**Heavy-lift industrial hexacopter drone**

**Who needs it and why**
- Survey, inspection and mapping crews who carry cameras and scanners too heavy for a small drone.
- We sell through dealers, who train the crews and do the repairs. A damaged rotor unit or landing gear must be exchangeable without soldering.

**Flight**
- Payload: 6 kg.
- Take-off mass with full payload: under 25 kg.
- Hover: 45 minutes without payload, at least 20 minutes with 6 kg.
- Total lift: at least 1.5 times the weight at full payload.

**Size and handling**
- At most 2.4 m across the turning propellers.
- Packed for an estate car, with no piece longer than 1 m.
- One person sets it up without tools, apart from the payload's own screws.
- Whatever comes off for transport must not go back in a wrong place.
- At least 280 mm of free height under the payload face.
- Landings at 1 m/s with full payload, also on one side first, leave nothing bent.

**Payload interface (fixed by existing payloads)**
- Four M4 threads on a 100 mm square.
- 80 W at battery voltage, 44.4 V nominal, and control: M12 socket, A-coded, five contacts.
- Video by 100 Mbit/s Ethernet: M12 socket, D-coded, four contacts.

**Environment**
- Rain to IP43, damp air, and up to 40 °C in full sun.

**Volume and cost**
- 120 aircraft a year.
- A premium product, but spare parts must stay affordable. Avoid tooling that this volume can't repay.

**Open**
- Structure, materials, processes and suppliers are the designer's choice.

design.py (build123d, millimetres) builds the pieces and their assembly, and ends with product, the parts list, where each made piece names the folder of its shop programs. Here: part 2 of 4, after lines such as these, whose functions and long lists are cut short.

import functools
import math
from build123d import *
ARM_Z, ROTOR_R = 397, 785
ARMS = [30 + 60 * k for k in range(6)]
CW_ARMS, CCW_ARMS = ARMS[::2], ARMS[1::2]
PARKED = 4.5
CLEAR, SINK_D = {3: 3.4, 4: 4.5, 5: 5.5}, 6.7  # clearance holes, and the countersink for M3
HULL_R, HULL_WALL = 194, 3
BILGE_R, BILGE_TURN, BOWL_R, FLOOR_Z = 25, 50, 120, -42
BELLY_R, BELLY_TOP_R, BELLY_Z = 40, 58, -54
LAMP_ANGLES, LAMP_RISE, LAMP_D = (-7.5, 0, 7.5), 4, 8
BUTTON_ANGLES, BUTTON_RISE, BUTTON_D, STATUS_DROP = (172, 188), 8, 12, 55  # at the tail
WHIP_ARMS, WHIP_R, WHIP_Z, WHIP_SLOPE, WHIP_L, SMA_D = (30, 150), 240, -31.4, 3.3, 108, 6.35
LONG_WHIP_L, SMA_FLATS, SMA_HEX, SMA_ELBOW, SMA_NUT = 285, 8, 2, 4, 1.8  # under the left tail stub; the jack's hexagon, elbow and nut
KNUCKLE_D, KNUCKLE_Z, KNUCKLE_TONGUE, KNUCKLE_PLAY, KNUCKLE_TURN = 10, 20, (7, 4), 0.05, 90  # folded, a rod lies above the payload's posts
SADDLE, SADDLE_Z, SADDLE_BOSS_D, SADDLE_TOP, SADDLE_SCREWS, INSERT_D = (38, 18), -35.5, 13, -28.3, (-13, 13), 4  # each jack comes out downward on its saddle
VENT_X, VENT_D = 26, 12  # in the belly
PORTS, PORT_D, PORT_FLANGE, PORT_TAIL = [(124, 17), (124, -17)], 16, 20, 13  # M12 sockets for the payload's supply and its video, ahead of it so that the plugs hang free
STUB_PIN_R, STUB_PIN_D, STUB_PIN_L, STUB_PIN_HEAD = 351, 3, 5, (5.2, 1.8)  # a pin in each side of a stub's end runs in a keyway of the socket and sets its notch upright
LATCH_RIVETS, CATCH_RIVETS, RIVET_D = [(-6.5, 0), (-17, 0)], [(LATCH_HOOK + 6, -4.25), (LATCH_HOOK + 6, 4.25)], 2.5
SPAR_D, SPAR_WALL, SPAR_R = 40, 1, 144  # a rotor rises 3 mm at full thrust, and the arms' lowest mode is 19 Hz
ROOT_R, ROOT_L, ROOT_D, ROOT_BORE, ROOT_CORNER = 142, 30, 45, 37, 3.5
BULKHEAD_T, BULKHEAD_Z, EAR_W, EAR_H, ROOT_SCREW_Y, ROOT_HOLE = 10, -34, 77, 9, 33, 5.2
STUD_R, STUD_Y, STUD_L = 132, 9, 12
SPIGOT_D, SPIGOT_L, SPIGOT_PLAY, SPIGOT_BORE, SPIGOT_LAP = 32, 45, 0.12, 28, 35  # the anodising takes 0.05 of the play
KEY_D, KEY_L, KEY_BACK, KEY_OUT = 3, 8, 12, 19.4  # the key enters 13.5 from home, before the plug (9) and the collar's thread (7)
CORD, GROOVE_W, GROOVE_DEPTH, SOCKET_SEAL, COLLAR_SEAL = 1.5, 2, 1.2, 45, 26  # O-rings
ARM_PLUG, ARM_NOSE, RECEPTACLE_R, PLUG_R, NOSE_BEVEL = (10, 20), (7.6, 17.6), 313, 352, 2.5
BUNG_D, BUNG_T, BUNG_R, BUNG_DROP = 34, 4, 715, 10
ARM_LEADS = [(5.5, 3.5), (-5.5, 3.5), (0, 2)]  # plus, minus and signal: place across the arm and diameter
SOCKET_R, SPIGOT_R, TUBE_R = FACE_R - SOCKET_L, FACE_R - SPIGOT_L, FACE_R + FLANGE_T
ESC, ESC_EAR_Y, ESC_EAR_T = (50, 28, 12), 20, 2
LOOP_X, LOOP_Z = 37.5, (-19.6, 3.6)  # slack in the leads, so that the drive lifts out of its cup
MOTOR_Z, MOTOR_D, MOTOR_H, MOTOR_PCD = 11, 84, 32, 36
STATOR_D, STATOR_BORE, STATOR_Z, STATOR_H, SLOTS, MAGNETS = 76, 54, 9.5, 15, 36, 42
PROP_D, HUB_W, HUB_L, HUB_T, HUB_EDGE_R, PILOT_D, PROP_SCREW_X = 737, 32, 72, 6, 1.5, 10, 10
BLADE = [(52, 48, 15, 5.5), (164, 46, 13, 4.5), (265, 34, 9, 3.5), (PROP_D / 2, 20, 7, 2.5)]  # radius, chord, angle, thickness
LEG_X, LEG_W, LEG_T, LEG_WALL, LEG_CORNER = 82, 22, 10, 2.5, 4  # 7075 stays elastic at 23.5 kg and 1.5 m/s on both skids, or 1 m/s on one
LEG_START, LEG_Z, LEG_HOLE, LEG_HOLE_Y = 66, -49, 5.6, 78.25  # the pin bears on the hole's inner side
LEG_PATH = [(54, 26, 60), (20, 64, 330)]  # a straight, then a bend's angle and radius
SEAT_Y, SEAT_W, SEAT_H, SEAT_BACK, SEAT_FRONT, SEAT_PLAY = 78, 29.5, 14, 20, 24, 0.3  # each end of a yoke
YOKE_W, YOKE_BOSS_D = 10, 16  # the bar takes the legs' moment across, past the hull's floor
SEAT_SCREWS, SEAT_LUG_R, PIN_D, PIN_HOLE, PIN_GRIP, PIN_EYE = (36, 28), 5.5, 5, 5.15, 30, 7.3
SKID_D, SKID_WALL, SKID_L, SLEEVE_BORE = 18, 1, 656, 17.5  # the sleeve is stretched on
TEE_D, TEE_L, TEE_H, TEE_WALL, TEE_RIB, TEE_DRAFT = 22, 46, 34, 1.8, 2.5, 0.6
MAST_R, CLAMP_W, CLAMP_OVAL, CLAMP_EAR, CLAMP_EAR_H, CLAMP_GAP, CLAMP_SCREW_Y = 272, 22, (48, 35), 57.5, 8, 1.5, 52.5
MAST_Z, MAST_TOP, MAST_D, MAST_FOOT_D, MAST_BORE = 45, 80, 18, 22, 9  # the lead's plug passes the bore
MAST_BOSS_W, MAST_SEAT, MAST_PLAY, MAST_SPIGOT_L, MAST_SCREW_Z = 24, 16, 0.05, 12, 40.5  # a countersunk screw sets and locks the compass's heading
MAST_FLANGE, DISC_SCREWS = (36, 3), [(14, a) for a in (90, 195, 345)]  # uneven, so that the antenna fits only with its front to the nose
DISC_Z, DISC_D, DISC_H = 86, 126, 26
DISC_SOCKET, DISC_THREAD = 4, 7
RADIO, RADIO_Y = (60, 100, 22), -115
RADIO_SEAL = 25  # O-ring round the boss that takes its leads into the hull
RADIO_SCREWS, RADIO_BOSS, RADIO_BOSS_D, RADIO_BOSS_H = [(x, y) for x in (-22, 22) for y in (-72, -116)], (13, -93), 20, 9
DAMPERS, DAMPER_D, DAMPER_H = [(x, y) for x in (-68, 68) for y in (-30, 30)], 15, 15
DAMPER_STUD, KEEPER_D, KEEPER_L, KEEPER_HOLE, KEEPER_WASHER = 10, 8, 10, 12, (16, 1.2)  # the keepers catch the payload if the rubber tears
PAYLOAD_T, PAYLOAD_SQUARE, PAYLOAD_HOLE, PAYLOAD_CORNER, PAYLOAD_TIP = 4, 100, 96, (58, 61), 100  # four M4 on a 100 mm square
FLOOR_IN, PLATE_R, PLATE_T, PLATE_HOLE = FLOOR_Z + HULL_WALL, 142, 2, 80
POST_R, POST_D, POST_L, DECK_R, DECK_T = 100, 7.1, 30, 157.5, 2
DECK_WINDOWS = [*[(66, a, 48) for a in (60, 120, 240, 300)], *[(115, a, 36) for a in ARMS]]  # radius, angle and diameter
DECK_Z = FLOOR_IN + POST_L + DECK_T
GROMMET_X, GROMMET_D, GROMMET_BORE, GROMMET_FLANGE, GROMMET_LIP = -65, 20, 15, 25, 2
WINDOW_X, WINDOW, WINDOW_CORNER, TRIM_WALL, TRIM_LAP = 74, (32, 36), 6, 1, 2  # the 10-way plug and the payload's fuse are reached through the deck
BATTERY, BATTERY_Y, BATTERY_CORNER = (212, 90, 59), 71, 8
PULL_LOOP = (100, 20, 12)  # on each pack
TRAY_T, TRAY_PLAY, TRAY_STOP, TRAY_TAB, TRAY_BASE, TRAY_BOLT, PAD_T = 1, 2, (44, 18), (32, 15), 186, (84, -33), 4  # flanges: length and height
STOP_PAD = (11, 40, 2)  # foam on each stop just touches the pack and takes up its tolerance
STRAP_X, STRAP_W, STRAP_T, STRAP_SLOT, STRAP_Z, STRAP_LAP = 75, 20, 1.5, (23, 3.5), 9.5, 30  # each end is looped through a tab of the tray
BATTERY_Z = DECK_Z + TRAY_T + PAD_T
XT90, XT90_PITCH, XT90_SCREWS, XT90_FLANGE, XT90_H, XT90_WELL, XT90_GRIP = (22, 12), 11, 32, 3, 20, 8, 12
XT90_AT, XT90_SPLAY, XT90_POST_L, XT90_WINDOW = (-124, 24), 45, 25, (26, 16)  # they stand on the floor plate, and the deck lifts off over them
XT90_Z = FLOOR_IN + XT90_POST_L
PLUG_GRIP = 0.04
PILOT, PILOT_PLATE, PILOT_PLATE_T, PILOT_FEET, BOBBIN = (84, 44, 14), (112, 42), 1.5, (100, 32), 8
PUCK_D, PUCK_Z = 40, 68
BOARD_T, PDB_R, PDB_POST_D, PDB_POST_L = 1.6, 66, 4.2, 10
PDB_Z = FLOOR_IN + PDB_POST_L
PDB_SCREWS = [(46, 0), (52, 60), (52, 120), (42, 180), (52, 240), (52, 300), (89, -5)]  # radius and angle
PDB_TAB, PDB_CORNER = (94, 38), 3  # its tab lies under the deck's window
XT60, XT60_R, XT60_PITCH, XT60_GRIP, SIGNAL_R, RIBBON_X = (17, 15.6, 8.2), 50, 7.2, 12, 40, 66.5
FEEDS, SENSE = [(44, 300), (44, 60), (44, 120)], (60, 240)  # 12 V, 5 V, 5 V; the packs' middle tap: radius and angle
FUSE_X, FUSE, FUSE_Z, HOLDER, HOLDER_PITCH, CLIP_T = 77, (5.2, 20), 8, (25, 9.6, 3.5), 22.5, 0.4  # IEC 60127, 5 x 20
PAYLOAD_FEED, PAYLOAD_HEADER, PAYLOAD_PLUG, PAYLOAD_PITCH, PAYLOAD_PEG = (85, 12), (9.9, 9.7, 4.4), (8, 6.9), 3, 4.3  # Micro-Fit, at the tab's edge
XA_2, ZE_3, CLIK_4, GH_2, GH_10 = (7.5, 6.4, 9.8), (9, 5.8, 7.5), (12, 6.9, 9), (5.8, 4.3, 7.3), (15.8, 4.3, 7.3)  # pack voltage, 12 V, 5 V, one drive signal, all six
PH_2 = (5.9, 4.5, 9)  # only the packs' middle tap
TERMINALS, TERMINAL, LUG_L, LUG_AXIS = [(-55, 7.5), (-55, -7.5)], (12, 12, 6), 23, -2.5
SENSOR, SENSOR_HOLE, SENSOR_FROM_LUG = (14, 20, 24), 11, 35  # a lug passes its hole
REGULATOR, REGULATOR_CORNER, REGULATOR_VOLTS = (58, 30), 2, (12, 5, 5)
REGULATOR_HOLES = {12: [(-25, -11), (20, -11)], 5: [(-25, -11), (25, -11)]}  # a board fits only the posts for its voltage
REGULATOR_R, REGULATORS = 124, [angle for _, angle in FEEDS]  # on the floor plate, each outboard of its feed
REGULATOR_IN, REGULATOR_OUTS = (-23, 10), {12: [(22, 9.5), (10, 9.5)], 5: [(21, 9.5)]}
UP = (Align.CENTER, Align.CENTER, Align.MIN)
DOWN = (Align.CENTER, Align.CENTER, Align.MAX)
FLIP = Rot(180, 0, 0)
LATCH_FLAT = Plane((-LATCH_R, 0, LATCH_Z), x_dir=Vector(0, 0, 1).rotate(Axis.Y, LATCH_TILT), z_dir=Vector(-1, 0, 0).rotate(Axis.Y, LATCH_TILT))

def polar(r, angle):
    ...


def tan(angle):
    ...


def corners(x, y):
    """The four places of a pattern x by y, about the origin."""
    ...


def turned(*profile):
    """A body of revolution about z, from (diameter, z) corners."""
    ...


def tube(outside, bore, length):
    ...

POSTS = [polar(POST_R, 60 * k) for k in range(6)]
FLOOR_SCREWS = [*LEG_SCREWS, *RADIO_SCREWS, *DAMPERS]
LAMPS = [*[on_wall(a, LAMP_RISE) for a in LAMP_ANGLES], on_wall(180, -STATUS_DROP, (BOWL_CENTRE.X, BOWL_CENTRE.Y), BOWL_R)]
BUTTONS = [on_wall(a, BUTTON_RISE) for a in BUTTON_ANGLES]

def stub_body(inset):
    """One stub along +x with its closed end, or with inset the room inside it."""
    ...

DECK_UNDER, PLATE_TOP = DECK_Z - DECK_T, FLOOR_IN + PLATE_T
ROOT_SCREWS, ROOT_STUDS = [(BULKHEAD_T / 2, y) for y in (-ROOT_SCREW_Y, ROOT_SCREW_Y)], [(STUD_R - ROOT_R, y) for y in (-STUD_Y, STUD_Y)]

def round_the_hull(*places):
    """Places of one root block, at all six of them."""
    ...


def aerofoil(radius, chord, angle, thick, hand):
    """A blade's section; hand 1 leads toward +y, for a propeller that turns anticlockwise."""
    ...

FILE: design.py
def propeller(hand):
    root, sections = aerofoil(HUB_L / 2 - 2, HUB_W - 2, 0, HUB_T - 2, hand), [aerofoil(*row, hand) for row in BLADE]
    with BuildPart() as prop:
        loft(sections)
        loft([root, sections[0]])
        add(prop.part.rotate(Axis.Z, 180))
        with BuildSketch(Plane.YZ) as hub:
            Rectangle(HUB_W, HUB_T, align=(Align.CENTER, Align.MIN))
            fillet(hub.vertices().group_by(Axis.Y)[-1], HUB_EDGE_R)
        extrude(amount=HUB_L / 2, both=True)
        with Locations((0, 0, HUB_T)):
            Hole(PILOT_D / 2)
            with GridLocations(2 * PROP_SCREW_X, 0, 2, 1):
                Hole(3.2 / 2)
    return prop.part


def make_propeller_cw():
    return propeller(-1)


def make_propeller_ccw():
    return propeller(1)


# ======== Landing gear


def leg_line():
    """The leg's centre line as (y, z): for each bend the start of its straight, its own start and end, and its radius."""
    at, heading, line = Vector(LEG_START, LEG_Z), 0, []
    for straight, angle, radius in LEG_PATH:
        start = at + Vector(polar(straight, heading))
        end = start + Vector(polar(2 * radius * math.sin(math.radians(angle / 2)), heading - angle / 2))
        line.append((*((p.X, p.Y) for p in (at, start, end)), radius))
        at, heading = end, heading - angle
    return line


SKID_Y, SKID_Z = leg_line()[-1][2][0], TEE_D / 2 - ARM_Z
LEG_END_Z = SKID_Z + TEE_D / 2
YOKE_THREADS = [(0, 0), *[(x, y + seat) for seat in (SEAT_Y, -SEAT_Y) for x, y in corners(*SEAT_SCREWS)]]


def make_leg():
    with BuildPart() as leg:
        with BuildLine(Plane.YZ) as path:
            for at, start, end, radius in leg_line():
                Line(at, start)
                RadiusArc(start, end, radius)
            Line(end, (SKID_Y, LEG_END_Z))
        for inset, mode in ((0, Mode.ADD), (LEG_WALL, Mode.SUBTRACT)):
            with BuildSketch(Plane((0, LEG_START, LEG_Z), x_dir=(1, 0, 0), z_dir=(0, 1, 0))):
                RectangleRounded(LEG_W - 2 * inset, LEG_T - 2 * inset, LEG_CORNER - inset)
            sweep(path=path.line, mode=mode)
        with Locations(Location((0, LEG_HOLE_Y, LEG_Z), (0, 90, 0))):
            Hole(LEG_HOLE / 2, LEG_W)
    return leg.part


def yoke_outline():
    with BuildSketch(mode=Mode.PRIVATE) as outline:
        with Locations((0, SEAT_Y - SEAT_BACK)):
            Rectangle(SEAT_W, SEAT_FRONT + SEAT_BACK, align=(Align.CENTER, Align.MIN))
        with Locations((0, SEAT_Y)), GridLocations(0, SEAT_SCREWS[1], 1, 2):
            SlotCenterToCenter(SEAT_SCREWS[0], 2 * SEAT_LUG_R + 1)
        mirror(about=Plane.XZ)
        Rectangle(YOKE_W, 2 * SEAT_Y)
        Circle(YOKE_BOSS_D / 2)
        fillet([v for v in outline.vertices() if abs(abs(v.X) - SEAT_W / 2) < 0.01 and -SEAT_SCREWS[1] / 2 < abs(v.Y) - SEAT_Y < SEAT_FRONT - 1], 3.2)
        fillet([v for v in outline.vertices() if abs(abs(v.X) - YOKE_W / 2) < 0.01], 8)
    return outline.sketch


def make_leg_yoke():
    with BuildPart() as yoke:  # hangs from z = 0, with a leg's seat in each end
        extrude(yoke_outline(), amount=-SEAT_H)
        for side in (1, -1):
            with BuildSketch(Plane((0, side * (SEAT_Y + SEAT_FRONT), -SEAT_H / 2), x_dir=(1, 0, 0), z_dir=(0, -side, 0))):
                RectangleRounded(LEG_W + SEAT_PLAY, LEG_T + SEAT_PLAY, LEG_CORNER + SEAT_PLAY / 2)
            extrude(amount=SEAT_Y + SEAT_FRONT - LEG_START, mode=Mode.SUBTRACT)
            chamfer(yoke.faces().sort_by(Axis.Y)[-1 if side > 0 else 0].inner_wires()[0].edges(), 0.5)
        with Locations(*YOKE_THREADS):
            Hole(4 / 2)
        with Locations(*[Location((0, y, -SEAT_H / 2), (0, 90, 0)) for y in (SEAT_Y, -SEAT_Y)]):
            Hole(PIN_HOLE / 2)
    return yoke.part


def make_detent_pin():
    with BuildPart() as pin:  # its shoulder seats on z = 0
        Cylinder(PIN_D / 2, PIN_EYE + 2.7, align=UP)
        fillet(pin.edges().sort_by(Axis.Z)[-1], 0.8)
        with Locations((0, 0, 2)), GridLocations(3 + PIN_D, 0, 2, 1):  # flats and eye for the ring
            Box(PIN_D, 2 * PIN_D, 10, align=UP, mode=Mode.SUBTRACT)
        with Locations(Location((0, 0, PIN_EYE), (0, 90, 0))):
            Hole(1.2)
        Cylinder(4, 2, align=UP)
        chamfer(pin.edges().filter_by(GeomType.CIRCLE).group_by(SortBy.RADIUS)[-1], 0.3)
        Cylinder(PIN_D / 2, PIN_GRIP + 6, align=DOWN)
        chamfer(pin.edges().sort_by(Axis.Z)[0], 0.75)
        with Locations((PIN_D / 2 - 0.55, 0, -PIN_GRIP - 1)):  # sprung ball
            Sphere(1)
    return pin.part


def make_pin_ring():
    with BuildPart() as ring:
        with Locations(Location((0, 0, PIN_EYE + 10.25), (90, 0, 0))):
            Torus(10.25, 0.75)
    return ring.part


def tee_pocket():
    """The leg's seat in a tee."""
    with BuildPart(mode=Mode.PRIVATE) as pocket:
        with BuildSketch(Plane.XY.offset(TEE_D / 2)):
            RectangleRounded(LEG_W + SEAT_PLAY, LEG_T + SEAT_PLAY, LEG_CORNER + SEAT_PLAY / 2)
        extrude(amount=TEE_H - TEE_D / 2, taper=-TEE_DRAFT)
    return pocket.part


def tee_bore():
    """Half of the skid's seat, along z from the tee's middle."""
    return turned((0, 0), (SKID_D + 0.1, 0), (SKID_D + 0.1 + TEE_L * tan(0.5), TEE_L / 2), (0, TEE_L / 2))


def make_skid_tee():
    with BuildPart() as tee:
        Cylinder(TEE_D / 2, TEE_L, rotation=(0, 90, 0))
        with BuildSketch(Plane.XY.offset(TEE_H)):
            RectangleRounded(LEG_W + 2 * TEE_WALL + 0.6, LEG_T + 2 * TEE_WALL + 0.6, LEG_CORNER + TEE_WALL)
        extrude(amount=-TEE_H, taper=-2 * TEE_DRAFT)
        for z, long, thick in ((TEE_H - 6, LEG_W + 3, TEE_RIB), (TEE_D / 2 - 2, TEE_L - 2, TEE_RIB + 0.5)):  # gussets
            with BuildSketch(Plane.XY.offset(z)):
                Rectangle(long, thick)
        loft()
        add(tee_pocket(), mode=Mode.SUBTRACT)
        with Locations(Rot(0, 90, 0), Rot(0, -90, 0)):
            add(tee_bore(), mode=Mode.SUBTRACT)
    return tee.part


def make_skid():
    return tube(SKID_D, SKID_D - 2 * SKID_WALL, SKID_L)


def make_skid_sleeve():
    return tube(TEE_D, SLEEVE_BORE, 2 * LEG_X - TEE_L)


def make_skid_plug():
    bore = SKID_D - 2 * SKID_WALL
    ribs = [corner for z in (-12, -8, -4) for corner in ((bore - 1.5, z), (bore + 0.6, z + 0.8), (bore - 1.5, z + 1))]
    return turned((0, 0.5), (bore - 4, 0.5), (bore - 4, -12), *ribs, (bore - 1.5, 0), (SKID_D, 0), (SKID_D, 1.4), (SKID_D - 1.2, 2), (0, 2))


# ======== Antennas. The clamp's origin lies on the stub's axis, which is x.

MAST_SCREW = Location((0, -MAST_BOSS_W / 2, MAST_SCREW_Z), (90, 0, 0))


def clamp_outline(side):
    """Half of the clamp, seen along the stub: side 1 is the upper one."""
    with BuildSketch(mode=Mode.PRIVATE) as outline:
        Ellipse(*CLAMP_OVAL)
        RectangleRounded(2 * CLAMP_EAR, 2 * CLAMP_EAR_H, 1.5)
        if side > 0:
            Rectangle(MAST_BOSS_W, MAST_Z, align=(Align.CENTER, Align.MIN))
        split(bisect_by=Plane.XZ.offset(-side * CLAMP_GAP / 2), keep=Keep.BOTTOM if side > 0 else Keep.TOP)
        fillet([v for v in outline.vertices() if abs((v.X / CLAMP_OVAL[0]) ** 2 + (v.Y / CLAMP_OVAL[1]) ** 2 - 1) < 1e-3 and abs(v.X) > 1], 3.2)
    return outline.sketch


def clamp_half(side, screw_hole):
    with BuildPart() as half:
        extrude(Plane.YZ * clamp_outline(side), amount=CLAMP_W / 2, both=True)
        with Locations((-MAST_R, 0)):
            add(stub_body(0), mode=Mode.SUBTRACT)
        with GridLocations(0, 2 * CLAMP_SCREW_Y, 1, 2):
            Hole(screw_hole / 2)
        if side > 0:
            Hole(MAST_SEAT / 2)
            with Locations(MAST_SCREW):
                CounterSinkHole(CLEAR[3] / 2, SINK_D / 2, MAST_SEAT / 2, 90)
    return half.part


def make_clamp_top():
    return clamp_half(1, CLEAR[4])


def make_clamp_bottom():
    return clamp_half(-1, 4)


MAST_L, MAST_FIT = MAST_TOP - MAST_Z, MAST_SEAT - MAST_PLAY
MAST_NECK = MAST_L - MAST_FLANGE[1]
MAST_OUTSIDE = [  # diameter, z from the foot
    (MAST_FIT - 1, -MAST_SPIGOT_L), (MAST_FIT, 0.5 - MAST_SPIGOT_L), (MAST_FIT, 0), (MAST_FOOT_D, 0), (MAST_FOOT_D, 3), (MAST_D, 9), (MAST_D, MAST_NECK - 6), (MAST_D + 2, MAST_NECK),
    (MAST_FLANGE[0], MAST_NECK), (MAST_FLANGE[0], MAST_L)]


def make_mast():
    with BuildPart() as mast:
        add(turned(*MAST_OUTSIDE, (MAST_BORE, MAST_L), (MAST_BORE, -MAST_SPIGOT_L)))
        with Locations(*[(*polar(*at), MAST_L) for at in DISC_SCREWS]):
            Hole(3.2 / 2, MAST_FLANGE[1])
        with Locations(Pos(0, 0, -MAST_Z) * MAST_SCREW):
            Hole(3 / 2, MAST_BOSS_W / 2)
    return mast.part


def make_survey_antenna():
    rim = DISC_Z - MAST_TOP
    with BuildPart() as disc:
        add(turned((0, 0), (MAST_FLANGE[0] + 2, 0), (DISC_D - 12, rim), (DISC_D, rim), (DISC_D, rim + DISC_H), (0, rim + DISC_H)))
        edges = disc.edges().filter_by(GeomType.CIRCLE).group_by(SortBy.RADIUS)[-1].sort_by(Axis.Z)
        fillet(edges[-1], 10)
        fillet(disc.edges().filter_by(GeomType.CIRCLE).group_by(SortBy.RADIUS)[-1].sort_by(Axis.Z)[0], 4)
        Cylinder(MAST_BORE / 2, DISC_SOCKET, align=UP, mode=Mode.SUBTRACT)  # for the lead's keyed plug
        with Locations(*[polar(*at) for at in DISC_SCREWS]):
            Cylinder(3 / 2, DISC_THREAD, align=UP, mode=Mode.SUBTRACT)
    return disc.part


def make_antenna_saddle():
    with BuildPart() as saddle:  # its origin lies on the stub's axis, which is x
        with BuildSketch(Plane.XY.offset(SADDLE_Z)):
            SlotOverall(*SADDLE)
        extrude(amount=SADDLE_TOP - SADDLE_Z)
        chamfer(saddle.edges().group_by(Axis.Z)[0], 0.5)
        with Locations((-WHIP_R, 0)):
            add(stub_body(0), mode=Mode.SUBTRACT)
        with BuildSketch(Plane.XY.offset(SADDLE_TOP)):  # the boss fills a hole that the jack's elbow passes
            Circle(SADDLE_BOSS_D / 2)
        extrude(amount=SADDLE_Z + 1 - SADDLE_TOP)
        with BuildSketch(Plane.XY.offset(SADDLE_TOP)):  # the jack's hexagon can't turn
            RegularPolygon(SMA_FLATS / 2 + 0.1, 6, major_radius=False)
        extrude(amount=-SMA_HEX, mode=Mode.SUBTRACT)
        Hole(6.5 / 2, -2 * SADDLE_Z)
        with Locations(*[(x, 0) for x in SADDLE_SCREWS]):
            Hole(CLEAR[3] / 2, -2 * SADDLE_Z)
    return saddle.part


def make_antenna_base():
    with BuildPart() as base:  # SMA bulkhead jack; z points out of the stub
        Cylinder(SMA_D / 2, 16, align=UP)
        with BuildSketch():
            RegularPolygon(SMA_FLATS / 2, 6, major_radius=False)
        extrude(amount=SMA_HEX)
        Box(7, 7, SMA_ELBOW, align=DOWN)  # its lead leaves sideways, under the spar
    return base.part


def make_antenna_foot():
    wide, thick = KNUCKLE_TONGUE
    with BuildPart() as foot:  # SMA plug, with the fork of a knuckle that folds toward +x
        Cylinder(KNUCKLE_D / 2, KNUCKLE_Z + KNUCKLE_D / 2, align=UP)
        fillet(foot.edges().sort_by(Axis.Z)[-1], KNUCKLE_D / 2 - 0.5)
        Cylinder(SMA_D / 2, 7, align=UP, mode=Mode.SUBTRACT)
        with Locations((-wide / 2 - KNUCKLE_PLAY, 0, KNUCKLE_Z - wide / 2 - KNUCKLE_PLAY)):
            Box(2 * wide, thick + 2 * KNUCKLE_PLAY, 2 * wide, align=(Align.MIN, Align.CENTER, Align.MIN), mode=Mode.SUBTRACT)
        with Locations((0, 0, KNUCKLE_Z)):
            Cylinder(1, thick + 2, rotation=(90, 0, 0))
    return foot.part


def rod_antenna(length):
    (wide, thick), root = KNUCKLE_TONGUE, KNUCKLE_Z + KNUCKLE_D / 2 + 0.5
    with BuildPart() as rod:
        add(turned((0, root), (9, root), (8, 0.65 * length), (5, length), (0, length)))
        fillet(rod.edges().filter_by(GeomType.CIRCLE).sort_by(Axis.Z)[-1], 2)
        with BuildSketch(Plane.XZ), Locations((0, KNUCKLE_Z)):  # tongue of the knuckle
            Circle(wide / 2)
            Rectangle(wide, root - KNUCKLE_Z, align=(Align.CENTER, Align.MIN))
            Circle(1 + KNUCKLE_PLAY, mode=Mode.SUBTRACT)
        extrude(amount=thick / 2, both=True)
    return rod.part


def make_rod_antenna():
    return rod_antenna(WHIP_L)


def make_long_rod_antenna():
    return rod_antenna(LONG_WHIP_L)


def make_radio():
    with BuildPart() as radio:  # hangs from z = 0
        with BuildSketch():
            with Locations((0, RADIO_Y)):
                RectangleRounded(*RADIO[:2], 2)
        extrude(amount=-RADIO[2])
        with Locations((0, RADIO_Y, -RADIO[2])), GridLocations(6, 0, 8, 1):  # cooling grooves
            Box(3, RADIO[1] - 12, 6, mode=Mode.SUBTRACT)
        with Locations(RADIO_BOSS):
            Cylinder(RADIO_BOSS_D / 2, RADIO_BOSS_H, align=UP)
        with BuildSketch(), Locations(RADIO_BOSS):
            Circle((RADIO_SEAL + CORD + GROOVE_W) / 2)
            Circle((RADIO_SEAL + CORD - GROOVE_W) / 2, mode=Mode.SUBTRACT)
        extrude(amount=-GROOVE_DEPTH, mode=Mode.SUBTRACT)
        chamfer(radio.edges().sort_by(Axis.Z)[-1], 0.6)
        with Locations(*RADIO_SCREWS):
            Cylinder(4 / 2, 8, align=DOWN, mode=Mode.SUBTRACT)
    return radio.part


# ======== Floor, payload mount and deck


def on_regulator(k):
    """The place of a regulator's middle; its y points outward."""
    return Rot(0, 0, REGULATORS[k] - 90) * Pos(0, REGULATOR_R)


XT90_PLACES = [Pos(XT90_AT[0], side * XT90_AT[1]) * Rot(0, 0, side * XT90_SPLAY) for side in (1, -1)]
XT90_POSTS = [tuple((at * Pos(x, 0)).position)[:2] for at in XT90_PLACES for x in (-XT90_SCREWS / 2, XT90_SCREWS / 2)]
REGULATOR_POSTS = [tuple((on_regulator(k) * Pos(*at)).position)[:2] for k, volts in enumerate(REGULATOR_VOLTS) for at in REGULATOR_HOLES[volts]]
BOARD_POSTS = [*[polar(*at) for at in PDB_SCREWS], *REGULATOR_POSTS]
STUDS, DECK_SCREWS = round_the_hull(*ROOT_STUDS), round_the_hull(*ROOT_SCREWS)
CLINCHED = [(POSTS, POST_D), (BOARD_POSTS, PDB_POST_D), (XT90_POSTS, PDB_POST_D), (STUDS, 4)]  # places and hole


def make_floor_plate():
    with BuildPart() as plate:  # the frame's lower flange
        with BuildSketch():
            Circle(PLATE_R)
            Circle(PLATE_HOLE / 2 - 4, mode=Mode.SUBTRACT)
            for places, d in (*CLINCHED, (FLOOR_SCREWS, CLEAR[4]), ([RADIO_BOSS], RADIO_BOSS_D + 1), (PORTS, PORT_FLANGE + 3)):
                with Locations(*places):
                    Circle(d / 2, mode=Mode.SUBTRACT)
        extrude(amount=PLATE_T)
    return plate.part


def make_payload_plate():
    with BuildPart() as plate:
        with BuildSketch() as outline:
            x, y = PAYLOAD_CORNER
            Polygon((PAYLOAD_TIP, 0), (x, y), (-x, y), (-PAYLOAD_TIP, 0), (-x, -y), (x, -y), align=None)
            fillet(outline.vertices(), 12)
            Circle(PAYLOAD_HOLE / 2, mode=Mode.SUBTRACT)
            with GridLocations(2 * LEG_X, 0, 2, 1):
                Circle(KEEPER_HOLE / 2, mode=Mode.SUBTRACT)
        extrude(amount=PAYLOAD_T)
        with Locations(*DAMPERS):
            Hole(CLEAR[4] / 2)
        with GridLocations(PAYLOAD_SQUARE, PAYLOAD_SQUARE, 2, 2):
            Hole(POST_D / 2)
    return plate.part


def make_payload_damper():
    top = DAMPER_H + DAMPER_STUD
    return turned((0, -DAMPER_STUD), (3, -DAMPER_STUD), (4, 0.5 - DAMPER_STUD), (4, 0), (DAMPER_D, 0), (DAMPER_D, DAMPER_H), (4, DAMPER_H), (4, top - 0.5), (3, top), (0, top))


TRAY = (BATTERY[0] + 2 * STOP_PAD[2], BATTERY[1] + 2 * TRAY_PLAY)  # between the flanges
TRAY_HOLES, TRAY_BOLTS = [(x, y - BATTERY_Y) for x, y in POSTS[1:3]], [(side * TRAY_BOLT[0], TRAY_BOLT[1]) for side in (1, -1)]
TRAY_WINDOW = (64, 50)
DECK_BOLTS = [*corners(*PILOT_FEET), *corners(2 * TRAY_BOLT[0], 2 * (BATTERY_Y + TRAY_BOLT[1]))]


def make_deck():
    with BuildPart() as deck:  # the frame's upper flange
        with BuildSketch():
            Circle(DECK_R)
            with PolarLocations(ROOT_R - 2, len(ARMS), start_angle=ARMS[0]):  # notches for the root blocks
                RectangleRounded(ROOT_L, ROOT_D + 2 * ROOT_CORNER, 3, align=(Align.MIN, Align.CENTER), mode=Mode.SUBTRACT)
            for r, angle, d in DECK_WINDOWS:
                with Locations(polar(r, angle)):
                    Circle(d / 2, mode=Mode.SUBTRACT)
            with Locations(*XT90_PLACES):
                RectangleRounded(*XT90_WINDOW, 3, mode=Mode.SUBTRACT)
            with Locations((GROMMET_X, 0)):
                Circle(GROMMET_D / 2, mode=Mode.SUBTRACT)
            with Locations((WINDOW_X, 0)):
                RectangleRounded(*WINDOW, WINDOW_CORNER, mode=Mode.SUBTRACT)
        extrude(amount=DECK_T)
        for places, d in ((DECK_SCREWS, ROOT_HOLE), (POSTS, CLEAR[4]), (DECK_BOLTS, CLEAR[3])):
            with Locations(*places):
                Hole(d / 2)
    return deck.part


def tray_flange(inside, high):
    """Two facing flanges with their bends, seen along them."""
    with BuildSketch(mode=Mode.PRIVATE) as flange:
        Polygon((inside - TRAY_T, 0), (inside + TRAY_T, 0), (inside + TRAY_T, high), (inside, high), (inside, TRAY_T), (inside - TRAY_T, TRAY_T), align=None)
        fillet(flange.vertices().sort_by_distance((inside + TRAY_T, 0))[0], 2 * TRAY_T - 0.001)
        fillet(flange.vertices().sort_by_distance((inside, TRAY_T))[0], TRAY_T - 0.001)
        mirror(about=Plane.YZ)
    return flange.sketch


def make_battery_tray():
    with BuildPart() as tray:
        with BuildSketch():
            RectangleRounded(TRAY_BASE, TRAY[1] - 2 * TRAY_T, 2)
            Rectangle(TRAY[0] - 2 * TRAY_T, TRAY_STOP[0])
            RectangleRounded(*TRAY_WINDOW, 10, mode=Mode.SUBTRACT)
            for places, size in ((TRAY_HOLES, 4), (TRAY_BOLTS, 3)):
                with Locations(*places):
                    Circle(CLEAR[size] / 2, mode=Mode.SUBTRACT)
        extrude(amount=TRAY_T)
        extrude(Plane.XZ * tray_flange(TRAY[0] / 2, TRAY_STOP[1]), amount=TRAY_STOP[0] / 2, both=True)
        for x in (-STRAP_X, STRAP_X):
            extrude(Plane.YZ.offset(x) * tray_flange(TRAY[1] / 2, TRAY_TAB[1]), amount=TRAY_TAB[0] / 2, both=True)
        with BuildSketch(Plane.XZ), Locations((0, STRAP_Z)), GridLocations(2 * STRAP_X, 0, 2, 1):
            RectangleRounded(*STRAP_SLOT, 1, align=(Align.CENTER, Align.MAX))
        extrude(amount=TRAY[1], both=True, mode=Mode.SUBTRACT)
    return tray.part


def make_battery_pad():
    with BuildPart() as pad:
        with BuildSketch():
            RectangleRounded(TRAY_BASE, BATTERY[1], 3)
            RectangleRounded(*TRAY_WINDOW, 10, mode=Mode.SUBTRACT)
            for places, radius in ((TRAY_HOLES, 5), (TRAY_BOLTS, 4)):  # the key reaches the tray's screws
                with Locations(*places):
                    Circle(radius, mode=Mode.SUBTRACT)
        extrude(amount=PAD_T)
    return pad.part


def make_stop_pad():
    with BuildPart() as pad:
        with BuildSketch():
            RectangleRounded(*STOP_PAD[:2], 2)
        extrude(amount=STOP_PAD[2])
    return pad.part


def make_battery():
    with BuildPart() as battery:
        with BuildSketch():
            RectangleRounded(*BATTERY[:2], BATTERY_CORNER)
        extrude(amount=BATTERY[2])
        fillet([*battery.edges().group_by(Axis.Z)[-1], *battery.edges().group_by(Axis.Z)[0]], 3)
        long, wide, high = PULL_LOOP
        with BuildSketch(Plane.XZ), Locations((0, BATTERY[2])):
            Ellipse(long / 2, high)
            Ellipse(long / 2 - 3, high - 1, mode=Mode.SUBTRACT)
        extrude(amount=wide / 2, both=True)
    return battery.part

def make_battery_strap():
    side, top, tab = BATTERY[1] / 2, BATTERY_Z + BATTERY[2] - DECK_Z, TRAY[1] / 2 + TRAY_T
    low, eye, fold = STRAP_Z - STRAP_T, TRAY_TAB[1] + 0.5, side + STRAP_T + 0.2
    with BuildPart() as strap:  # z = 0 on the deck; each end is folded back and hooks onto itself
        with BuildSketch(Plane.YZ):
            Polygon((0, top), (side, top), (side, low), (tab + STRAP_T, low), (tab + STRAP_T, eye + 0.5), (fold + STRAP_T, eye + 5.5), (fold + STRAP_T, eye + STRAP_LAP), (fold, eye + STRAP_LAP),
                    (fold, eye + 5), (tab, eye), (tab, STRAP_Z), (side + STRAP_T, STRAP_Z), (side + STRAP_T, top + STRAP_T), (0, top + STRAP_T), align=None)
            mirror(about=Plane.YZ)
        extrude(amount=STRAP_W / 2, both=True)
    return strap.part


def make_battery_socket():
    with BuildPart() as socket:
        with BuildSketch():
            SlotCenterToCenter(XT90_SCREWS, XT90[1] - 2)
            with GridLocations(XT90_SCREWS, 0, 2, 1):
                Circle(CLEAR[3] / 2, mode=Mode.SUBTRACT)
        extrude(amount=XT90_FLANGE)
        with BuildSketch():
            RectangleRounded(*XT90, 2)
        extrude(amount=XT90_H)
        with BuildSketch():  # well for the soldered leads
            RectangleRounded(XT90[0] - 1.6, XT90[1] - 1.6, 1.2)
        extrude(amount=XT90_WELL, mode=Mode.SUBTRACT)
        with Locations((0, 0, XT90_H)):
            Box(XT90[0] - 3, XT90[1] - 3, 8, align=DOWN, mode=Mode.SUBTRACT)
    return socket.part


def make_battery_plug():
    with BuildPart() as plug:
        with BuildSketch():
            RectangleRounded(*XT90, 2)
        extrude(amount=XT90_GRIP)
        Box(XT90[0] - 3 + PLUG_GRIP, XT90[1] - 3 + PLUG_GRIP, 7.5, align=DOWN)
        chamfer(plug.edges().group_by(Axis.Z)[0], 0.6)
    return plug.part


def make_autopilot_plate():
    with BuildPart() as plate:
        with BuildSketch():
            RectangleRounded(*PILOT_PLATE, 5)
            with GridLocations(40, 0, 2, 1):
                RectangleRounded(28, 22, 5, mode=Mode.SUBTRACT)
            with GridLocations(*PILOT_FEET, 2, 2):
                Circle(CLEAR[3] / 2, mode=Mode.SUBTRACT)
        extrude(amount=PILOT_PLATE_T)
    return plate.part


def make_autopilot_damper():
    return turned((0, -BOBBIN), (3, -BOBBIN), (3, 0), (BOBBIN, 0), (BOBBIN - 1.5, BOBBIN / 2), (BOBBIN, BOBBIN), (3, BOBBIN), (3, BOBBIN - 4.5), (0, BOBBIN - 4.5))


def make_autopilot():
    with BuildPart() as pilot:
        with BuildSketch():
            RectangleRounded(*PILOT[:2], 3)
        extrude(amount=PILOT[2])
        with BuildSketch(Plane.XY.offset(PILOT[2])):  # case of the inertial units
            RectangleRounded(34, 34, 3)
        extrude(amount=12)
        chamfer(pilot.edges().group_by(Axis.Z)[-1], 1.5)
        with Locations((0, 0, PILOT[2])), GridLocations(60, 0, 2, 1), GridLocations(8, 13, 2, 3):  # ports
            Box(4, 10, 8, mode=Mode.SUBTRACT)
    return pilot.part


def make_second_receiver():
    with BuildPart() as puck:  # its stand screws into the front deck post
        add(turned((0, -10), (4, -10), (4, 0), (14, 0), (14, 10), (8, 13), (8, PUCK_Z), (PUCK_D, PUCK_Z), (PUCK_D, PUCK_Z + 12), (0, PUCK_Z + 12)))
        fillet(puck.edges().filter_by(GeomType.CIRCLE).sort_by(Axis.Z)[-1], 4)
    return puck.part


def make_grommet():
    with BuildPart() as grommet:
        with BuildSketch(Plane.XZ) as section:
            with Locations((GROMMET_BORE / 2, -DECK_T / 2)):
                Rectangle((GROMMET_FLANGE - GROMMET_BORE) / 2, DECK_T + 2 * GROMMET_LIP, align=(Align.MIN, Align.CENTER))
            with Locations((GROMMET_D / 2, 0)):  # groove for the deck
                Rectangle(GROMMET_D, DECK_T, align=(Align.MIN, Align.MAX), mode=Mode.SUBTRACT)
            fillet([v for v in section.vertices() if abs(v.X - GROMMET_D / 2) > 1], 0.4 * GROMMET_LIP)
        revolve(axis=Axis.Z)
    return grommet.part


def make_window_trim():
    with BuildPart() as trim:  # z = 0 on the deck
        with BuildSketch(Plane.XY.offset(TRIM_WALL)):
            for lap, mode in ((TRIM_LAP, Mode.ADD), (-TRIM_WALL, Mode.SUBTRACT)):
                RectangleRounded(*[size + 2 * lap for size in WINDOW], WINDOW_CORNER + lap, mode=mode)
        extrude(amount=-DECK_T - 2 * TRIM_WALL)
        with BuildSketch():  # groove for the deck
            Rectangle(*[2 * size for size in WINDOW])
            RectangleRounded(*WINDOW, WINDOW_CORNER, mode=Mode.SUBTRACT)
        extrude(amount=-DECK_T, mode=Mode.SUBTRACT)
    return trim.part


# ======== Boards and their connectors


def make_distribution_board():
    with BuildPart() as board:
        with BuildSketch() as outline:
            Circle(PDB_R)
            Rectangle(*PDB_TAB, align=(Align.MIN, Align.CENTER))
            fillet([v for v in outline.vertices() if abs(v.Y) > 1], PDB_CORNER)
            with Locations(*[polar(*at) for at in PDB_SCREWS]):
                Circle(3.2 / 2, mode=Mode.SUBTRACT)
            with PolarLocations(XT60_R, len(ARMS), start_angle=ARMS[0]), GridLocations(0, XT60_PITCH, 1, 2):  # pins of the arm sockets
                Circle(2.7 / 2, mode=Mode.SUBTRACT)
            with Locations(*TERMINALS), GridLocations(4.43, 4.43, 3, 3):  # pins of the terminals
                Circle(1.85 / 2, mode=Mode.SUBTRACT)
            for at, d in (((FUSE_X, 0), 2.7), ((PAYLOAD_FEED[0] + PAYLOAD_PEG, PAYLOAD_FEED[1]), 3)):  # pegs of the fuse holder and the payload's header
                with Locations(at):
                    Circle(d / 2, mode=Mode.SUBTRACT)
        extrude(amount=BOARD_T)
    return board.part


def regulator_board(volts):
    with BuildPart() as board:
        with BuildSketch():
            RectangleRounded(*REGULATOR, REGULATOR_CORNER)
            with Locations(*REGULATOR_HOLES[volts]):
                Circle(3.2 / 2, mode=Mode.SUBTRACT)
        extrude(amount=BOARD_T)
    return board.part


def make_regulator_12v():
    return regulator_board(12)


def make_regulator_5v():
    return regulator_board(5)


def make_power_socket():
    with BuildPart() as socket:  # XT60PW; the origin lies between its pins, the mouth toward +x
        with Locations((-2, 0)):
            Box(*XT60, align=(Align.MIN, Align.CENTER, Align.MIN))
        with Locations((XT60[0] - 2, 0, XT60[2] / 2)):
            Box(16, XT60[1] - 2.4, XT60[2] - 2.4, mode=Mode.SUBTRACT)
    return socket.part


def make_power_plug():
    with BuildPart() as plug:
        Box(XT60_GRIP, *XT60[1:], align=(Align.MIN, Align.CENTER, Align.CENTER))
        Box(7.5, XT60[1] - 2.4 + PLUG_GRIP, XT60[2] - 2.4 + PLUG_GRIP, align=(Align.MAX, Align.CENTER, Align.CENTER))
        chamfer(plug.edges().group_by(Axis.X)[0], 0.5)
    return plug.part


def header(size):
    wide, deep, high = size
    with BuildPart() as piece:  # a header and its keyed plug as one
        Box(wide, deep, 0.65 * high, align=UP)
        Box(wide - 1.3, deep - 1.1, high, align=UP)
    return piece.part


def make_payload_header():
    long, wide, high = PAYLOAD_HEADER
    with BuildPart() as piece:  # the origin lies between its pins, the mouth toward +x; header and plug as one
        with Locations((-1, 0)):
            Box(long, wide, high, align=(Align.MIN, Align.CENTER, Align.MIN))
            Box(long + PAYLOAD_PLUG[0], PAYLOAD_PLUG[1], high, align=(Align.MIN, Align.CENTER, Align.MIN))
        with Locations((long - 1, 0, high)):  # latch
            Box(long, PAYLOAD_PITCH, 2, align=UP)
    return piece.part


def make_fuse_holder():
    d, long = FUSE
    with BuildPart() as holder:
        for side in (1, -1):  # a sprung clip for each cap
            with BuildSketch(Plane.YZ.offset(side * (long / 2 - 2.5))):
                with Locations((0, FUSE_Z)):
                    Circle(d / 2 + CLIP_T)
                    Rectangle(d - 1, FUSE_Z, align=(Align.CENTER, Align.MAX))
                    Circle((d - PLUG_GRIP) / 2, mode=Mode.SUBTRACT)
                    Rectangle(d - 1 - 2 * CLIP_T, 2 * FUSE_Z, mode=Mode.SUBTRACT)
                    Rectangle(d - 2 * CLIP_T, d, align=(Align.CENTER, Align.MIN), mode=Mode.SUBTRACT)
            extrude(amount=2, both=True)
        Box(*HOLDER, align=UP)
    return holder.part


def make_fuse():
    d, long = FUSE
    half = [(d - 0.4, long / 2 - 5), (d, long / 2 - 5), (d, long / 2), (0, long / 2)]
    return turned(*[(across, -z) for across, z in half[::-1]], *half)


def make_power_terminal():
    with BuildPart() as terminal:
        Box(*TERMINAL, align=UP)
        Hole(5 / 2)
    return terminal.part


def make_ring_lug():
    with BuildPart() as lug:  # the barrel points along +x and hangs over the board's edge
        with BuildSketch():
            Circle(5)
            Rectangle(LUG_L - 9, 6, align=(Align.MIN, Align.CENTER))
            Circle(5.3 / 2, mode=Mode.SUBTRACT)
        extrude(amount=1)
        with BuildSketch(Plane.YZ.offset(LUG_L)):
            with Locations((0, LUG_AXIS)):
                Circle(3.7)
        extrude(amount=-11)
    return lug.part


LEAD_Z = PDB_Z + BOARD_T + TERMINAL[2] + LUG_AXIS  # battery leads under the deck


def make_current_sensor():
    with BuildPart() as sensor:
        Box(*SENSOR, align=UP)
        fillet(sensor.edges().filter_by(Axis.X).group_by(Axis.Z)[-1], 6)
        with Locations(Location((0, 0, LEAD_Z - PLATE_TOP), (0, 90, 0))):
            Hole(SENSOR_HOLE / 2)
    return sensor.part


# ======== Panel fittings and fasteners


def make_lamp_bezel():
    return turned((0, -18), (LAMP_D - 0.8, -18), (LAMP_D, -17.6), (LAMP_D, 0), (LAMP_D + 3, 0), (LAMP_D + 3, 1), (LAMP_D + 1.5, 2), (LAMP_D - 1, 2), (LAMP_D - 1, 1.2), (LAMP_D, 1.2),
                  (LAMP_D, 0.5), (0, 0.5))


def make_lamp_lens():
    with BuildPart() as lens:
        add(turned((0, 0.5), (LAMP_D, 0.5), (LAMP_D, 1.2), (LAMP_D - 1, 1.2), (LAMP_D - 1, 4.5), (0, 4.5)))
        fillet(lens.edges().sort_by(Axis.Z)[-1], 2.4)
    return lens.part


def make_push_button():
    return turned((0, -18), (BUTTON_D - 2, -18), (BUTTON_D - 2, -12), (BUTTON_D, -12), (BUTTON_D, 0), (BUTTON_D + 2, 0), (BUTTON_D + 2, 0.7), (BUTTON_D + 0.4, 1.5), (9, 1.5), (9, 1.8), (0, 1.8))


def round_socket(middle_contact):
    with BuildPart() as socket:  # M12, female; z points out of the hull, and shell, insert and contacts are one
        add(turned((0, -PORT_TAIL), (7, -PORT_TAIL), (7, -9), (PORT_D, -9), (PORT_D, -3), (PORT_FLANGE, -3), (PORT_FLANGE, 0), (PORT_D, 0), (PORT_D, 10), (12, 10), (12, 1), (8.4, 1), (8.4, 9.5),
                   (0, 9.5)))
        with Locations((0, 0, 9.5)):
            if middle_contact:
                Hole(0.5, 9)
            with PolarLocations(2.75, 4, start_angle=45):
                Hole(0.5, 9)
    return socket.part


def make_payload_socket():
    return round_socket(True)  # A-coded


def make_video_socket():
    return round_socket(False)  # D-coded, for 100 Mbit/s Ethernet


def make_vent():
    with BuildPart() as vent:
        Cylinder(VENT_D / 2, 8, align=DOWN)
        with BuildSketch():
            RegularPolygon(7.5, 6, major_radius=False)
        extrude(amount=5)
        Cylinder(3, 8, align=DOWN, mode=Mode.SUBTRACT)
    return vent.part


def panel_nut(thread, flats, high):
    with BuildPart() as nut:
        with BuildSketch():
            RegularPolygon(flats / 2, 6, major_radius=False)
            Circle(thread / 2, mode=Mode.SUBTRACT)
        extrude(amount=high)
    return nut.part


def lock_nut(d):
    flats, metal, high = {3: (5.5, 2.4, 4), 4: (7, 3.2, 5)}[d]  # ISO 10511
    with BuildPart() as nut:
        add(panel_nut(d, flats, metal))
        add(turned((d, metal), (0.95 * flats, metal), (0.8 * flats, high), (d, high)))
    return nut.part


def socket_screw(head, d, length, key):
    """A screw from the (diameter, z) corners of its head; it bears on z = 0."""
    top = head[-1][1]
    with BuildPart() as screw:
        add(turned((0, -length), (0.76 * d, -length), (d, 0.12 * d - length), *head, (0, top)))
        with BuildSketch(Plane.XY.offset(top)):
            RegularPolygon(key / 2, 6, major_radius=False)
        extrude(amount=-0.4 * d, mode=Mode.SUBTRACT)
    return screw.part


def cap_screw(d, length):
    across, key = {3: (5.5, 2.5), 4: (7, 3)}[d]  # ISO 4762
    return socket_screw([(d, 0), (across, 0), (across, 0.9 * d), (0.9 * across, d)], d, length, key)


def button_screw(d, length):
    across, high = 1.9 * d, 0.55 * d  # ISO 7380
    return socket_screw([(d, 0), (across, 0), (across, 0.15 * high), (0.9 * across, 0.4 * high), (0.72 * across, 0.75 * high), (0.45 * across, high)], d, length, {3: 2, 4: 2.5, 5: 3}[d])


def countersunk_screw(d, length):
    return socket_screw([(d, -0.62 * d), (2.24 * d, 0)], d, length, {3: 2, 4: 2.5}[d])  # ISO 10642


def rivet(grip):
    head = [(1.75 * RIVET_D, 0), (1.3 * RIVET_D, 0.36 * RIVET_D), (0.6 * RIVET_D, 0.56 * RIVET_D), (0, 0.6 * RIVET_D)]
    return turned((RIVET_D, 0), *head, *[(d, -grip - z) for d, z in head[::-1]], (RIVET_D, -grip))


def o_ring(bore, cord=CORD):
    with BuildPart() as ring:
        Torus((bore + cord) / 2, cord / 2)
    return ring.part


def blind_rivet(d, grip):
    """As set, with its mandrel; the head bears on z = 0."""
    tail = [(1, 0), (1.45, 0.15), (1.45, 0.5), (1.08, 1), (0.92, 1), (0.92, 1.25), (0.5, 1.4), (0, 1.4)]
    return turned((0, 0.42 * d), (0.6 * d, 0.42 * d), (1.35 * d, 0.35 * d), (2.1 * d, 0.15 * d), (2.1 * d, 0), (d, 0), *[(across * d, -grip - down * d) for across, down in tail])


def make_key():
    return turned((0, 0), (KEY_D - 0.6, 0), (KEY_D, 0.3), (KEY_D, KEY_L - 0.3), (KEY_D - 0.6, KEY_L), (0, KEY_L))  # ISO 2338


def make_stub_pin():
    across, high = STUB_PIN_HEAD
    with BuildPart() as pin:  # ISO 8746; its grooves are left off
        with BuildSketch(Plane.XZ):
            with BuildLine():
                TangentArc((0, high), (across / 2, 0), tangent=(1, 0))
                Polyline((across / 2, 0), (STUB_PIN_D / 2, 0), (STUB_PIN_D / 2, 0.9 - STUB_PIN_L), (0.38 * STUB_PIN_D, -STUB_PIN_L), (0, -STUB_PIN_L), (0, high))
            make_face()
        revolve(axis=Axis.Z)
    return pin.part


def make_insert():
    return turned((3, 0), (INSERT_D, 0), (INSERT_D, -HULL_WALL), (3, -HULL_WALL))  # heat-set; its knurl is left off


def make_stud():
    return turned((0, 0), (4, 0), (4, STUD_L - 0.5), (3, STUD_L), (0, STUD_L))  # its clinched head lies flush


# ======== Places

HULL = Pos(0, 0, ARM_Z)
PDB_TOP = PDB_Z + BOARD_T
PILOT_Z, PAYLOAD_Z, PROP_Z = DECK_Z + BOBBIN + PILOT_PLATE_T, FLOOR_Z - DAMPER_H - PAYLOAD_T, MOTOR_Z + MOTOR_H
SIDES, LATCH = (0, 180), HULL * LATCH_FLAT.location


def in_hull(x, y, z):
    return HULL * Pos(x, y, z)


def on_arm(angle, r, z=0):
    return HULL * Rot(0, 0, angle) * Pos(r, 0, z)


def down_arm(angle, r):
    """z runs outward along the arm, and x points down."""
    return on_arm(angle, r) * Rot(0, 90, 0)


def along_arm(angle, r):
    """x, the key's side, is up on clockwise arms and down on the others: on a wrong stub the key, or upside down the plug, stops an arm short of the thread."""
    return down_arm(angle, r) * Rot(0, 0, 180 if angle in CW_ARMS else 0)


def on_rotor(angle, z=MOTOR_Z):
    return on_arm(angle, ROTOR_R, z) * Rot(0, 0, PARKED if angle in CW_ARMS else -PARKED)


def behind_wall(place, flats, radius):
    """The place of a panel nut, whose corners bear on the hollow of the wall."""
    return HULL * place * Pos(0, 0, -HULL_WALL - flats**2 / 6 / (radius - HULL_WALL)) * FLIP


def on_lug(k):
    """A ring lug on its terminal; x points at the battery socket's forward pin."""
    (x, y), pin = TERMINALS[k], (XT90_PLACES[k] * Pos(XT90_PITCH / 2, 0)).position
    return in_hull(x, y, PDB_TOP + TERMINAL[2]) * Rot(0, 0, math.degrees(math.atan2(pin.Y - y, pin.X - x)))


ROOTS, SOCKETS = [on_arm(a, ROOT_R) for a in ARMS], [in_hull(0, 0, XT90_Z) * at for at in XT90_PLACES]
LEGS = [(HULL * Rot(0, 0, side) * Pos(x, 0), math.copysign(1, x)) for side in SIDES for x in (-LEG_X, LEG_X)]
YOKES = [in_hull(x, 0, FLOOR_Z) for x in (-LEG_X, LEG_X)]
SKIDS = [HULL * Rot(0, 0, side) * Pos(0, SKID_Y, SKID_Z) * Rot(0, 90, 0) for side in SIDES]
PINS = [at * Pos(way * SEAT_W / 2, SEAT_Y, LEG_Z) * Rot(0, 90 * way, 0) * Rot(0, 0, 90) for at, way in LEGS]
BAYS = [HULL * Rot(0, 0, side) * Pos(0, BATTERY_Y, DECK_Z) for side in SIDES]
REGULATOR_PLACES = [HULL * on_regulator(k) * Pos(0, 0, PDB_TOP) for k in range(len(REGULATORS))]
INPUTS = [at * Pos(*REGULATOR_IN) for at in REGULATOR_PLACES]
OUTPUTS = [place * Pos(*at) for place, volts in zip(REGULATOR_PLACES, REGULATOR_VOLTS) for at in REGULATOR_OUTS[volts]]
FEED_PLACES, SENSE_PLACE = [on_arm(angle, r, PDB_TOP) * Rot(0, 0, 90) for r, angle in FEEDS], on_arm(SENSE[1], SENSE[0], PDB_TOP) * Rot(0, 0, 90)
RIBBON_PLACE, PAYLOAD_FEED_PLACE, HOLDER_PLACE = in_hull(RIBBON_X, 0, PDB_TOP) * Rot(0, 0, 90), in_hull(*PAYLOAD_FEED, PDB_TOP), in_hull(FUSE_X, 0, PDB_TOP) * Rot(0, 0, 90)
SENSOR_PLACE = on_lug(0) * Pos(SENSOR_FROM_LUG, 0, PLATE_TOP - PDB_TOP - TERMINAL[2])
SADDLES, WHIPS = [on_arm(a, WHIP_R) for a in WHIP_ARMS], [on_arm(a, WHIP_R, SADDLE_Z) * FLIP for a in WHIP_ARMS]
RODS = [at * Pos(0, 0, SMA_NUT + 0.5) for at in WHIPS]
PORT_PLACES, VENT_PLACE, CLAMP = [in_hull(*at, FLOOR_IN) * FLIP for at in PORTS], in_hull(VENT_X, 0, BELLY_Z) * FLIP, on_arm(270, MAST_R)


def xyz(vector):
    return [round(v, 3) for v in Vector(vector)]


def spot(place, *at):
    """A point of a place, in the product's frame."""
    return (place * Pos(*at, *[0] * (3 - len(at)))).position


def outward(place, length=1):
    return xyz((spot(place, 0, 0, 1) - place.position) * length)


def copies(name, count, first=1):
    return [f"{name}-{k}" for k in range(first, first + count)]


# ======== Wiring

RED, BLACK, WHITE, GREY, BLUE = "red rubber", "black rubber", "white rubber", "grey rubber", "blue rubber"
CORES = ((1, RED), (-1, BLACK))  # two wires, side by side
HIGH_RUN, LOW_RUN, COAX_RUN, ROOT_RUN = -10.8, -15, -18, -13  # levels under the deck, and into a root block


def lead(d, finish, *way):
    """A cable along the corners of its way, each rounded to 3.3 diameters."""
    way = [p if isinstance(p, Vector) else spot(HULL, *p) for p in way]
    runs = [(b - a).normalized() for a, b in zip(way, way[1:])]
    through = [(way[0], runs[0])]
    for corner, before, after in zip(way[1:], runs, runs[1:]):
        reach = max(3.3 * d * tan(before.get_angle(after) / 2), d)
        through += [(corner - before * reach, before), (corner + after * reach, after)]
    return {"d": d, "finish": finish, "through": [["frame", xyz(p), xyz(run)] for p, run in [*through, (way[-1], runs[-1])]]}


def battery_wiring():
    top, dip, way_out = XT90_H + XT90_GRIP, XT90_WELL - 21.5, (-130, BATTERY_Y + 9)
    main, link = [[at * Pos(way * XT90_PITCH / 2, 0) for at in SOCKETS] for way in (1, -1)]
    tap = SOCKETS[1] * Pos(-1, 3.5)
    leads = [lead(6, GREY, *[spot(link[k], 0, 0, z) for k, z in ((0, XT90_WELL), (0, dip), (1, dip), (1, XT90_WELL))]),  # series link
             lead(1.2, GREY, spot(tap, 0, 0, XT90_WELL), spot(tap, 0, 0, COAX_RUN - XT90_Z), (-104, -24, COAX_RUN), (-88, -27, LOW_RUN + 0.6), *rise(SENSE_PLACE, PH_2, LOW_RUN + 0.6)[::-1])]
    for k, side in enumerate((1, -1)):
        for pin, z, colour in ((main[k], top + 20.5, (RED, BLACK)[k]), (link[k], top + 27, (BLACK, RED)[k])):
            leads.append(lead(6, colour, *[(x, side * way_out[1], XT90_Z + z) for x in (-BATTERY[0] / 2, way_out[0])], spot(pin, 0, 0, z), spot(pin, 0, 0, top)))
        leads.append(lead(6, (RED, BLACK)[k], spot(main[k], 0, 0, XT90_WELL), spot(main[k], 0, 0, dip), spot(on_lug(k), LUG_L, 0, LUG_AXIS)))
    return leads


def arm_wiring(angle):
    arm, cup, z = on_arm(angle, 0), on_arm(angle, ROTOR_R), PDB_TOP + XT60[2] / 2
    signal = [(SIGNAL_R, 0, PDB_TOP + GH_2[2]), (SIGNAL_R, 0, HIGH_RUN), (160, 0, HIGH_RUN)]
    power = [[*[(r, math.copysign(XT60_PITCH / 2, y), z) for r in (XT60_R + XT60[0] - 2 + XT60_GRIP, 104)], (130, y, ROOT_RUN), (160, y, ROOT_RUN)] for y, _ in ARM_LEADS[:2]]
    leads = []
    for (y, d), colour, start in zip(ARM_LEADS, (RED, BLACK, WHITE), (*power, signal)):
        in_tube = [(PLUG_R, y, 0), (TUBE_R + SPIGOT_LAP, y, 0), (BUNG_R - 25, y, -BUNG_DROP)]
        in_cup = [(-34, y, -BUNG_DROP), (-8, y, LOOP_Z[0]), *[(LOOP_X, y, level) for level in LOOP_Z], (ESC[0] / 2, y, LOOP_Z[1])]
        leads += [lead(d, colour, *[spot(arm, *p) for p in (*start, (198, y, 0), (RECEPTACLE_R, y, 0))]),
                  lead(d, colour, *[spot(arm, *p) for p in in_tube], *[spot(cup, *p) for p in in_cup])]
    for turn in (-360 / SLOTS, 0, 360 / SLOTS):  # phases
        x, y = polar(34.5, 180 + turn)
        leads.append(lead(2.5, BLACK, spot(cup, -ESC[0] / 2, y), spot(cup, x, y), spot(cup, x, y, MOTOR_Z + STATOR_Z - 2.5)))
    return leads


def rise(header_place, size, run=HIGH_RUN, x=0):
    """The corners from a header up to a level."""
    return [spot(header_place, x, 0, size[2]), spot(header_place, x, 0, run - PDB_TOP)]


def off_regulator(header_place, size, x=0):
    """The corners from an outlet, inward over its board."""
    return [*rise(header_place, size, x=x), spot(header_place, x, -18 - x, HIGH_RUN - PDB_TOP)]


def to_pilot(x, y, z, run=LOW_RUN):
    """The corners up through the deck's window or grommet and into the autopilot's end."""
    return [(x, y, run), (x, y, z), (math.copysign(PILOT[0] / 2, x), y, z)]


def from_radio(x, y, run):
    return [(RADIO_BOSS[0] + x, RADIO_BOSS[1] + y, z) for z in (FLOOR_Z + RADIO_BOSS_H, run)]


def to_whip(k):
    """The corners past a root block's foot, under its ear, and round a loop beside the spar that lets the jack be drawn out."""
    elbow = SADDLE_TOP + SMA_ELBOW / 2
    way = [(100, -18, COAX_RUN), (124, -27, -26), (152, -33, -27), (175, -30, -20), (200, -28, 0), (235, -27, 12), (275, -27, 0), (262, -23, -14), (WHIP_R, -15, elbow + 2), (WHIP_R, -3.5, elbow)]
    return [spot(on_arm(WHIP_ARMS[k], 0), *p) for p in way]


def lamp_wiring():
    """The nose lamps hang on one pair of wires, looped from each to the next."""
    leads = []
    for y, colour in CORES:
        ins, outs = [[[spot(HULL * at, y, side, z) for z in (-18, -26)] for at in LAMPS[:3]] for side in (-1.5, 1.5)]
        riser = spot(HULL * LAMPS[0], y, -1.5, y - 27)
        way = [*off_regulator(OUTPUTS[1], ZE_3, y), (74, -72 + y, LOW_RUN + 1), (104, -36 + y, LOW_RUN + 1 - y), Vector(riser.X, riser.Y, ARM_Z + LOW_RUN + 1 - y), riser, ins[0][0]]
        leads += [lead(1.2, colour, *way), *[lead(1.2, colour, *out, *next_in[::-1]) for out, next_in in zip(outs, ins[1:])]]
    return leads


def payload_wiring():
    (x, y), video, cups = *PORTS, FLOOR_IN + PORT_TAIL
    leads = [lead(2, GREY, (x, y + 2, cups), (x, y + 2, LOW_RUN), *to_pilot(RIBBON_X + 1, 14, 14)),
             lead(3, BLUE, (*video, cups), (*video, LOW_RUN + 1), (102, -21, COAX_RUN), (93, -50, COAX_RUN), *from_radio(5, -2, COAX_RUN)[::-1])]
    for side, colour in CORES:
        start = spot(PAYLOAD_FEED_PLACE, PAYLOAD_HEADER[0] + PAYLOAD_PLUG[0] - 1, side * PAYLOAD_PITCH / 2, PAYLOAD_HEADER[2] / 2)
        leads.append(lead(1.6, colour, start, start + (5, 0, 0), *[(at, y - 1.5 + side, z) for at, z in ((x - 10, COAX_RUN), (x, COAX_RUN), (x, cups))]))
    return leads


def avionics_wiring():
    over_spar, top_port, riser = SPAR_D / 2 + 2, PILOT_Z + PILOT[2] - 4, RIBBON_X - 4.5
    return [
        *[lead(2, RED, *rise(feed, XA_2), *rise(inlet, XA_2)[::-1]) for feed, inlet in zip(FEED_PLACES, INPUTS)],
        lead(2, RED, *off_regulator(OUTPUTS[2], CLIK_4), (72, 70, LOW_RUN), *to_pilot(riser, 12, 8)),
        lead(2, RED, *off_regulator(OUTPUTS[3], CLIK_4), (-30, 70, LOW_RUN), *to_pilot(GROMMET_X + 3, 5, 8)),
        lead(2, RED, *rise(OUTPUTS[0], ZE_3), *from_radio(1, -6, HIGH_RUN)[::-1]),
        *lamp_wiring(), *payload_wiring(),
        lead(3, GREY, *rise(RIBBON_PLACE, GH_10, 48), (34, -13, 48), (34, -13, top_port)),  # 70 of slack; it is plugged in last, through the window
        lead(2, GREY, *from_radio(-3, 6, LOW_RUN), *to_pilot(riser, -12, 14)),
        lead(3, BLACK, spot(CLAMP, 0, 0, MAST_TOP + DISC_SOCKET), spot(CLAMP, 0, 0, over_spar), (0, -228, over_spar + 1), (-38, -192, 15), (-48, -168, COAX_RUN), (-76, -70, COAX_RUN),
             (-74, -30, COAX_RUN), *to_pilot(GROMMET_X + 2, -4, 9, COAX_RUN)),
        lead(2, BLACK, (POST_R, 13, DECK_Z + PUCK_Z), (POST_R, 13, 30), (34, 13, 30), (34, 13, top_port)),
        lead(2, GREY, spot(SENSOR_PLACE, 0, SENSOR[1] / 2, 8), spot(SENSOR_PLACE, 0, SENSOR[1] / 2 + 10, 8), *to_pilot(GROMMET_X - 5, 1, 14, PLATE_TOP + 13)),
        *[lead(2, GREY, spot(HULL * at, 0, 0, -18), spot(HULL * at, 0, 0, -26), (-146, y, 13), (-PILOT[0] / 2, y, 13)) for at, y in zip(BUTTONS, (7, -7))],
        *[lead(1.2, colour, spot(HULL * LAMPS[3], 0, y, -18), spot(HULL * LAMPS[3], 0, y, -42), (-90, 11 - y, 9), (-PILOT[0] / 2, 11 - y, 9)) for y, colour in CORES],
        lead(2, BLACK, *from_radio(3, 4, COAX_RUN), (87, -46, COAX_RUN), (92, 20, COAX_RUN), *to_whip(0)),
        lead(2, BLACK, *from_radio(-5, -1, COAX_RUN), (-14, -50, COAX_RUN), (-25, -12, COAX_RUN), (-25, 12, COAX_RUN), (-42, 50, COAX_RUN), *to_whip(1)),
    ]


# ======== Order of assembly

ABOVE, BELOW, ROD_NAMES = [0, 0, 1], [0, 0, -1], ("Rod antenna", "Long rod antenna")
ON_DISTRIBUTION = [*copies("Power socket", 6), *copies("Signal header", 6), *copies("Feed header", len(FEEDS)), "Sense header-1", "Ribbon header-1", "Payload header-1", "Fuse holder-1",
                   *copies("Power terminal", 2)]


def put(names, way=ABOVE, travel=150):
    return {"put": [names] if isinstance(names, str) else names, "from": xyz(way), "travel": travel}


def carry(names, *path):
    return {"put": [names] if isinstance(names, str) else names, "path": [xyz(move) for move in path]}


def group(name, first, *steps):
    return {"group": name, "steps": [{"put": [first] if isinstance(first, str) else first}, *steps]}


def motor_parts(k):
    return [*[f"Motor {part}-{k}" for part in ("base", "stator", "magnet ring", "bell", "shaft")], *copies("Bearing outer ring", 2, 2 * k - 1), *copies("Bearing inner ring", 2, 2 * k - 1)]
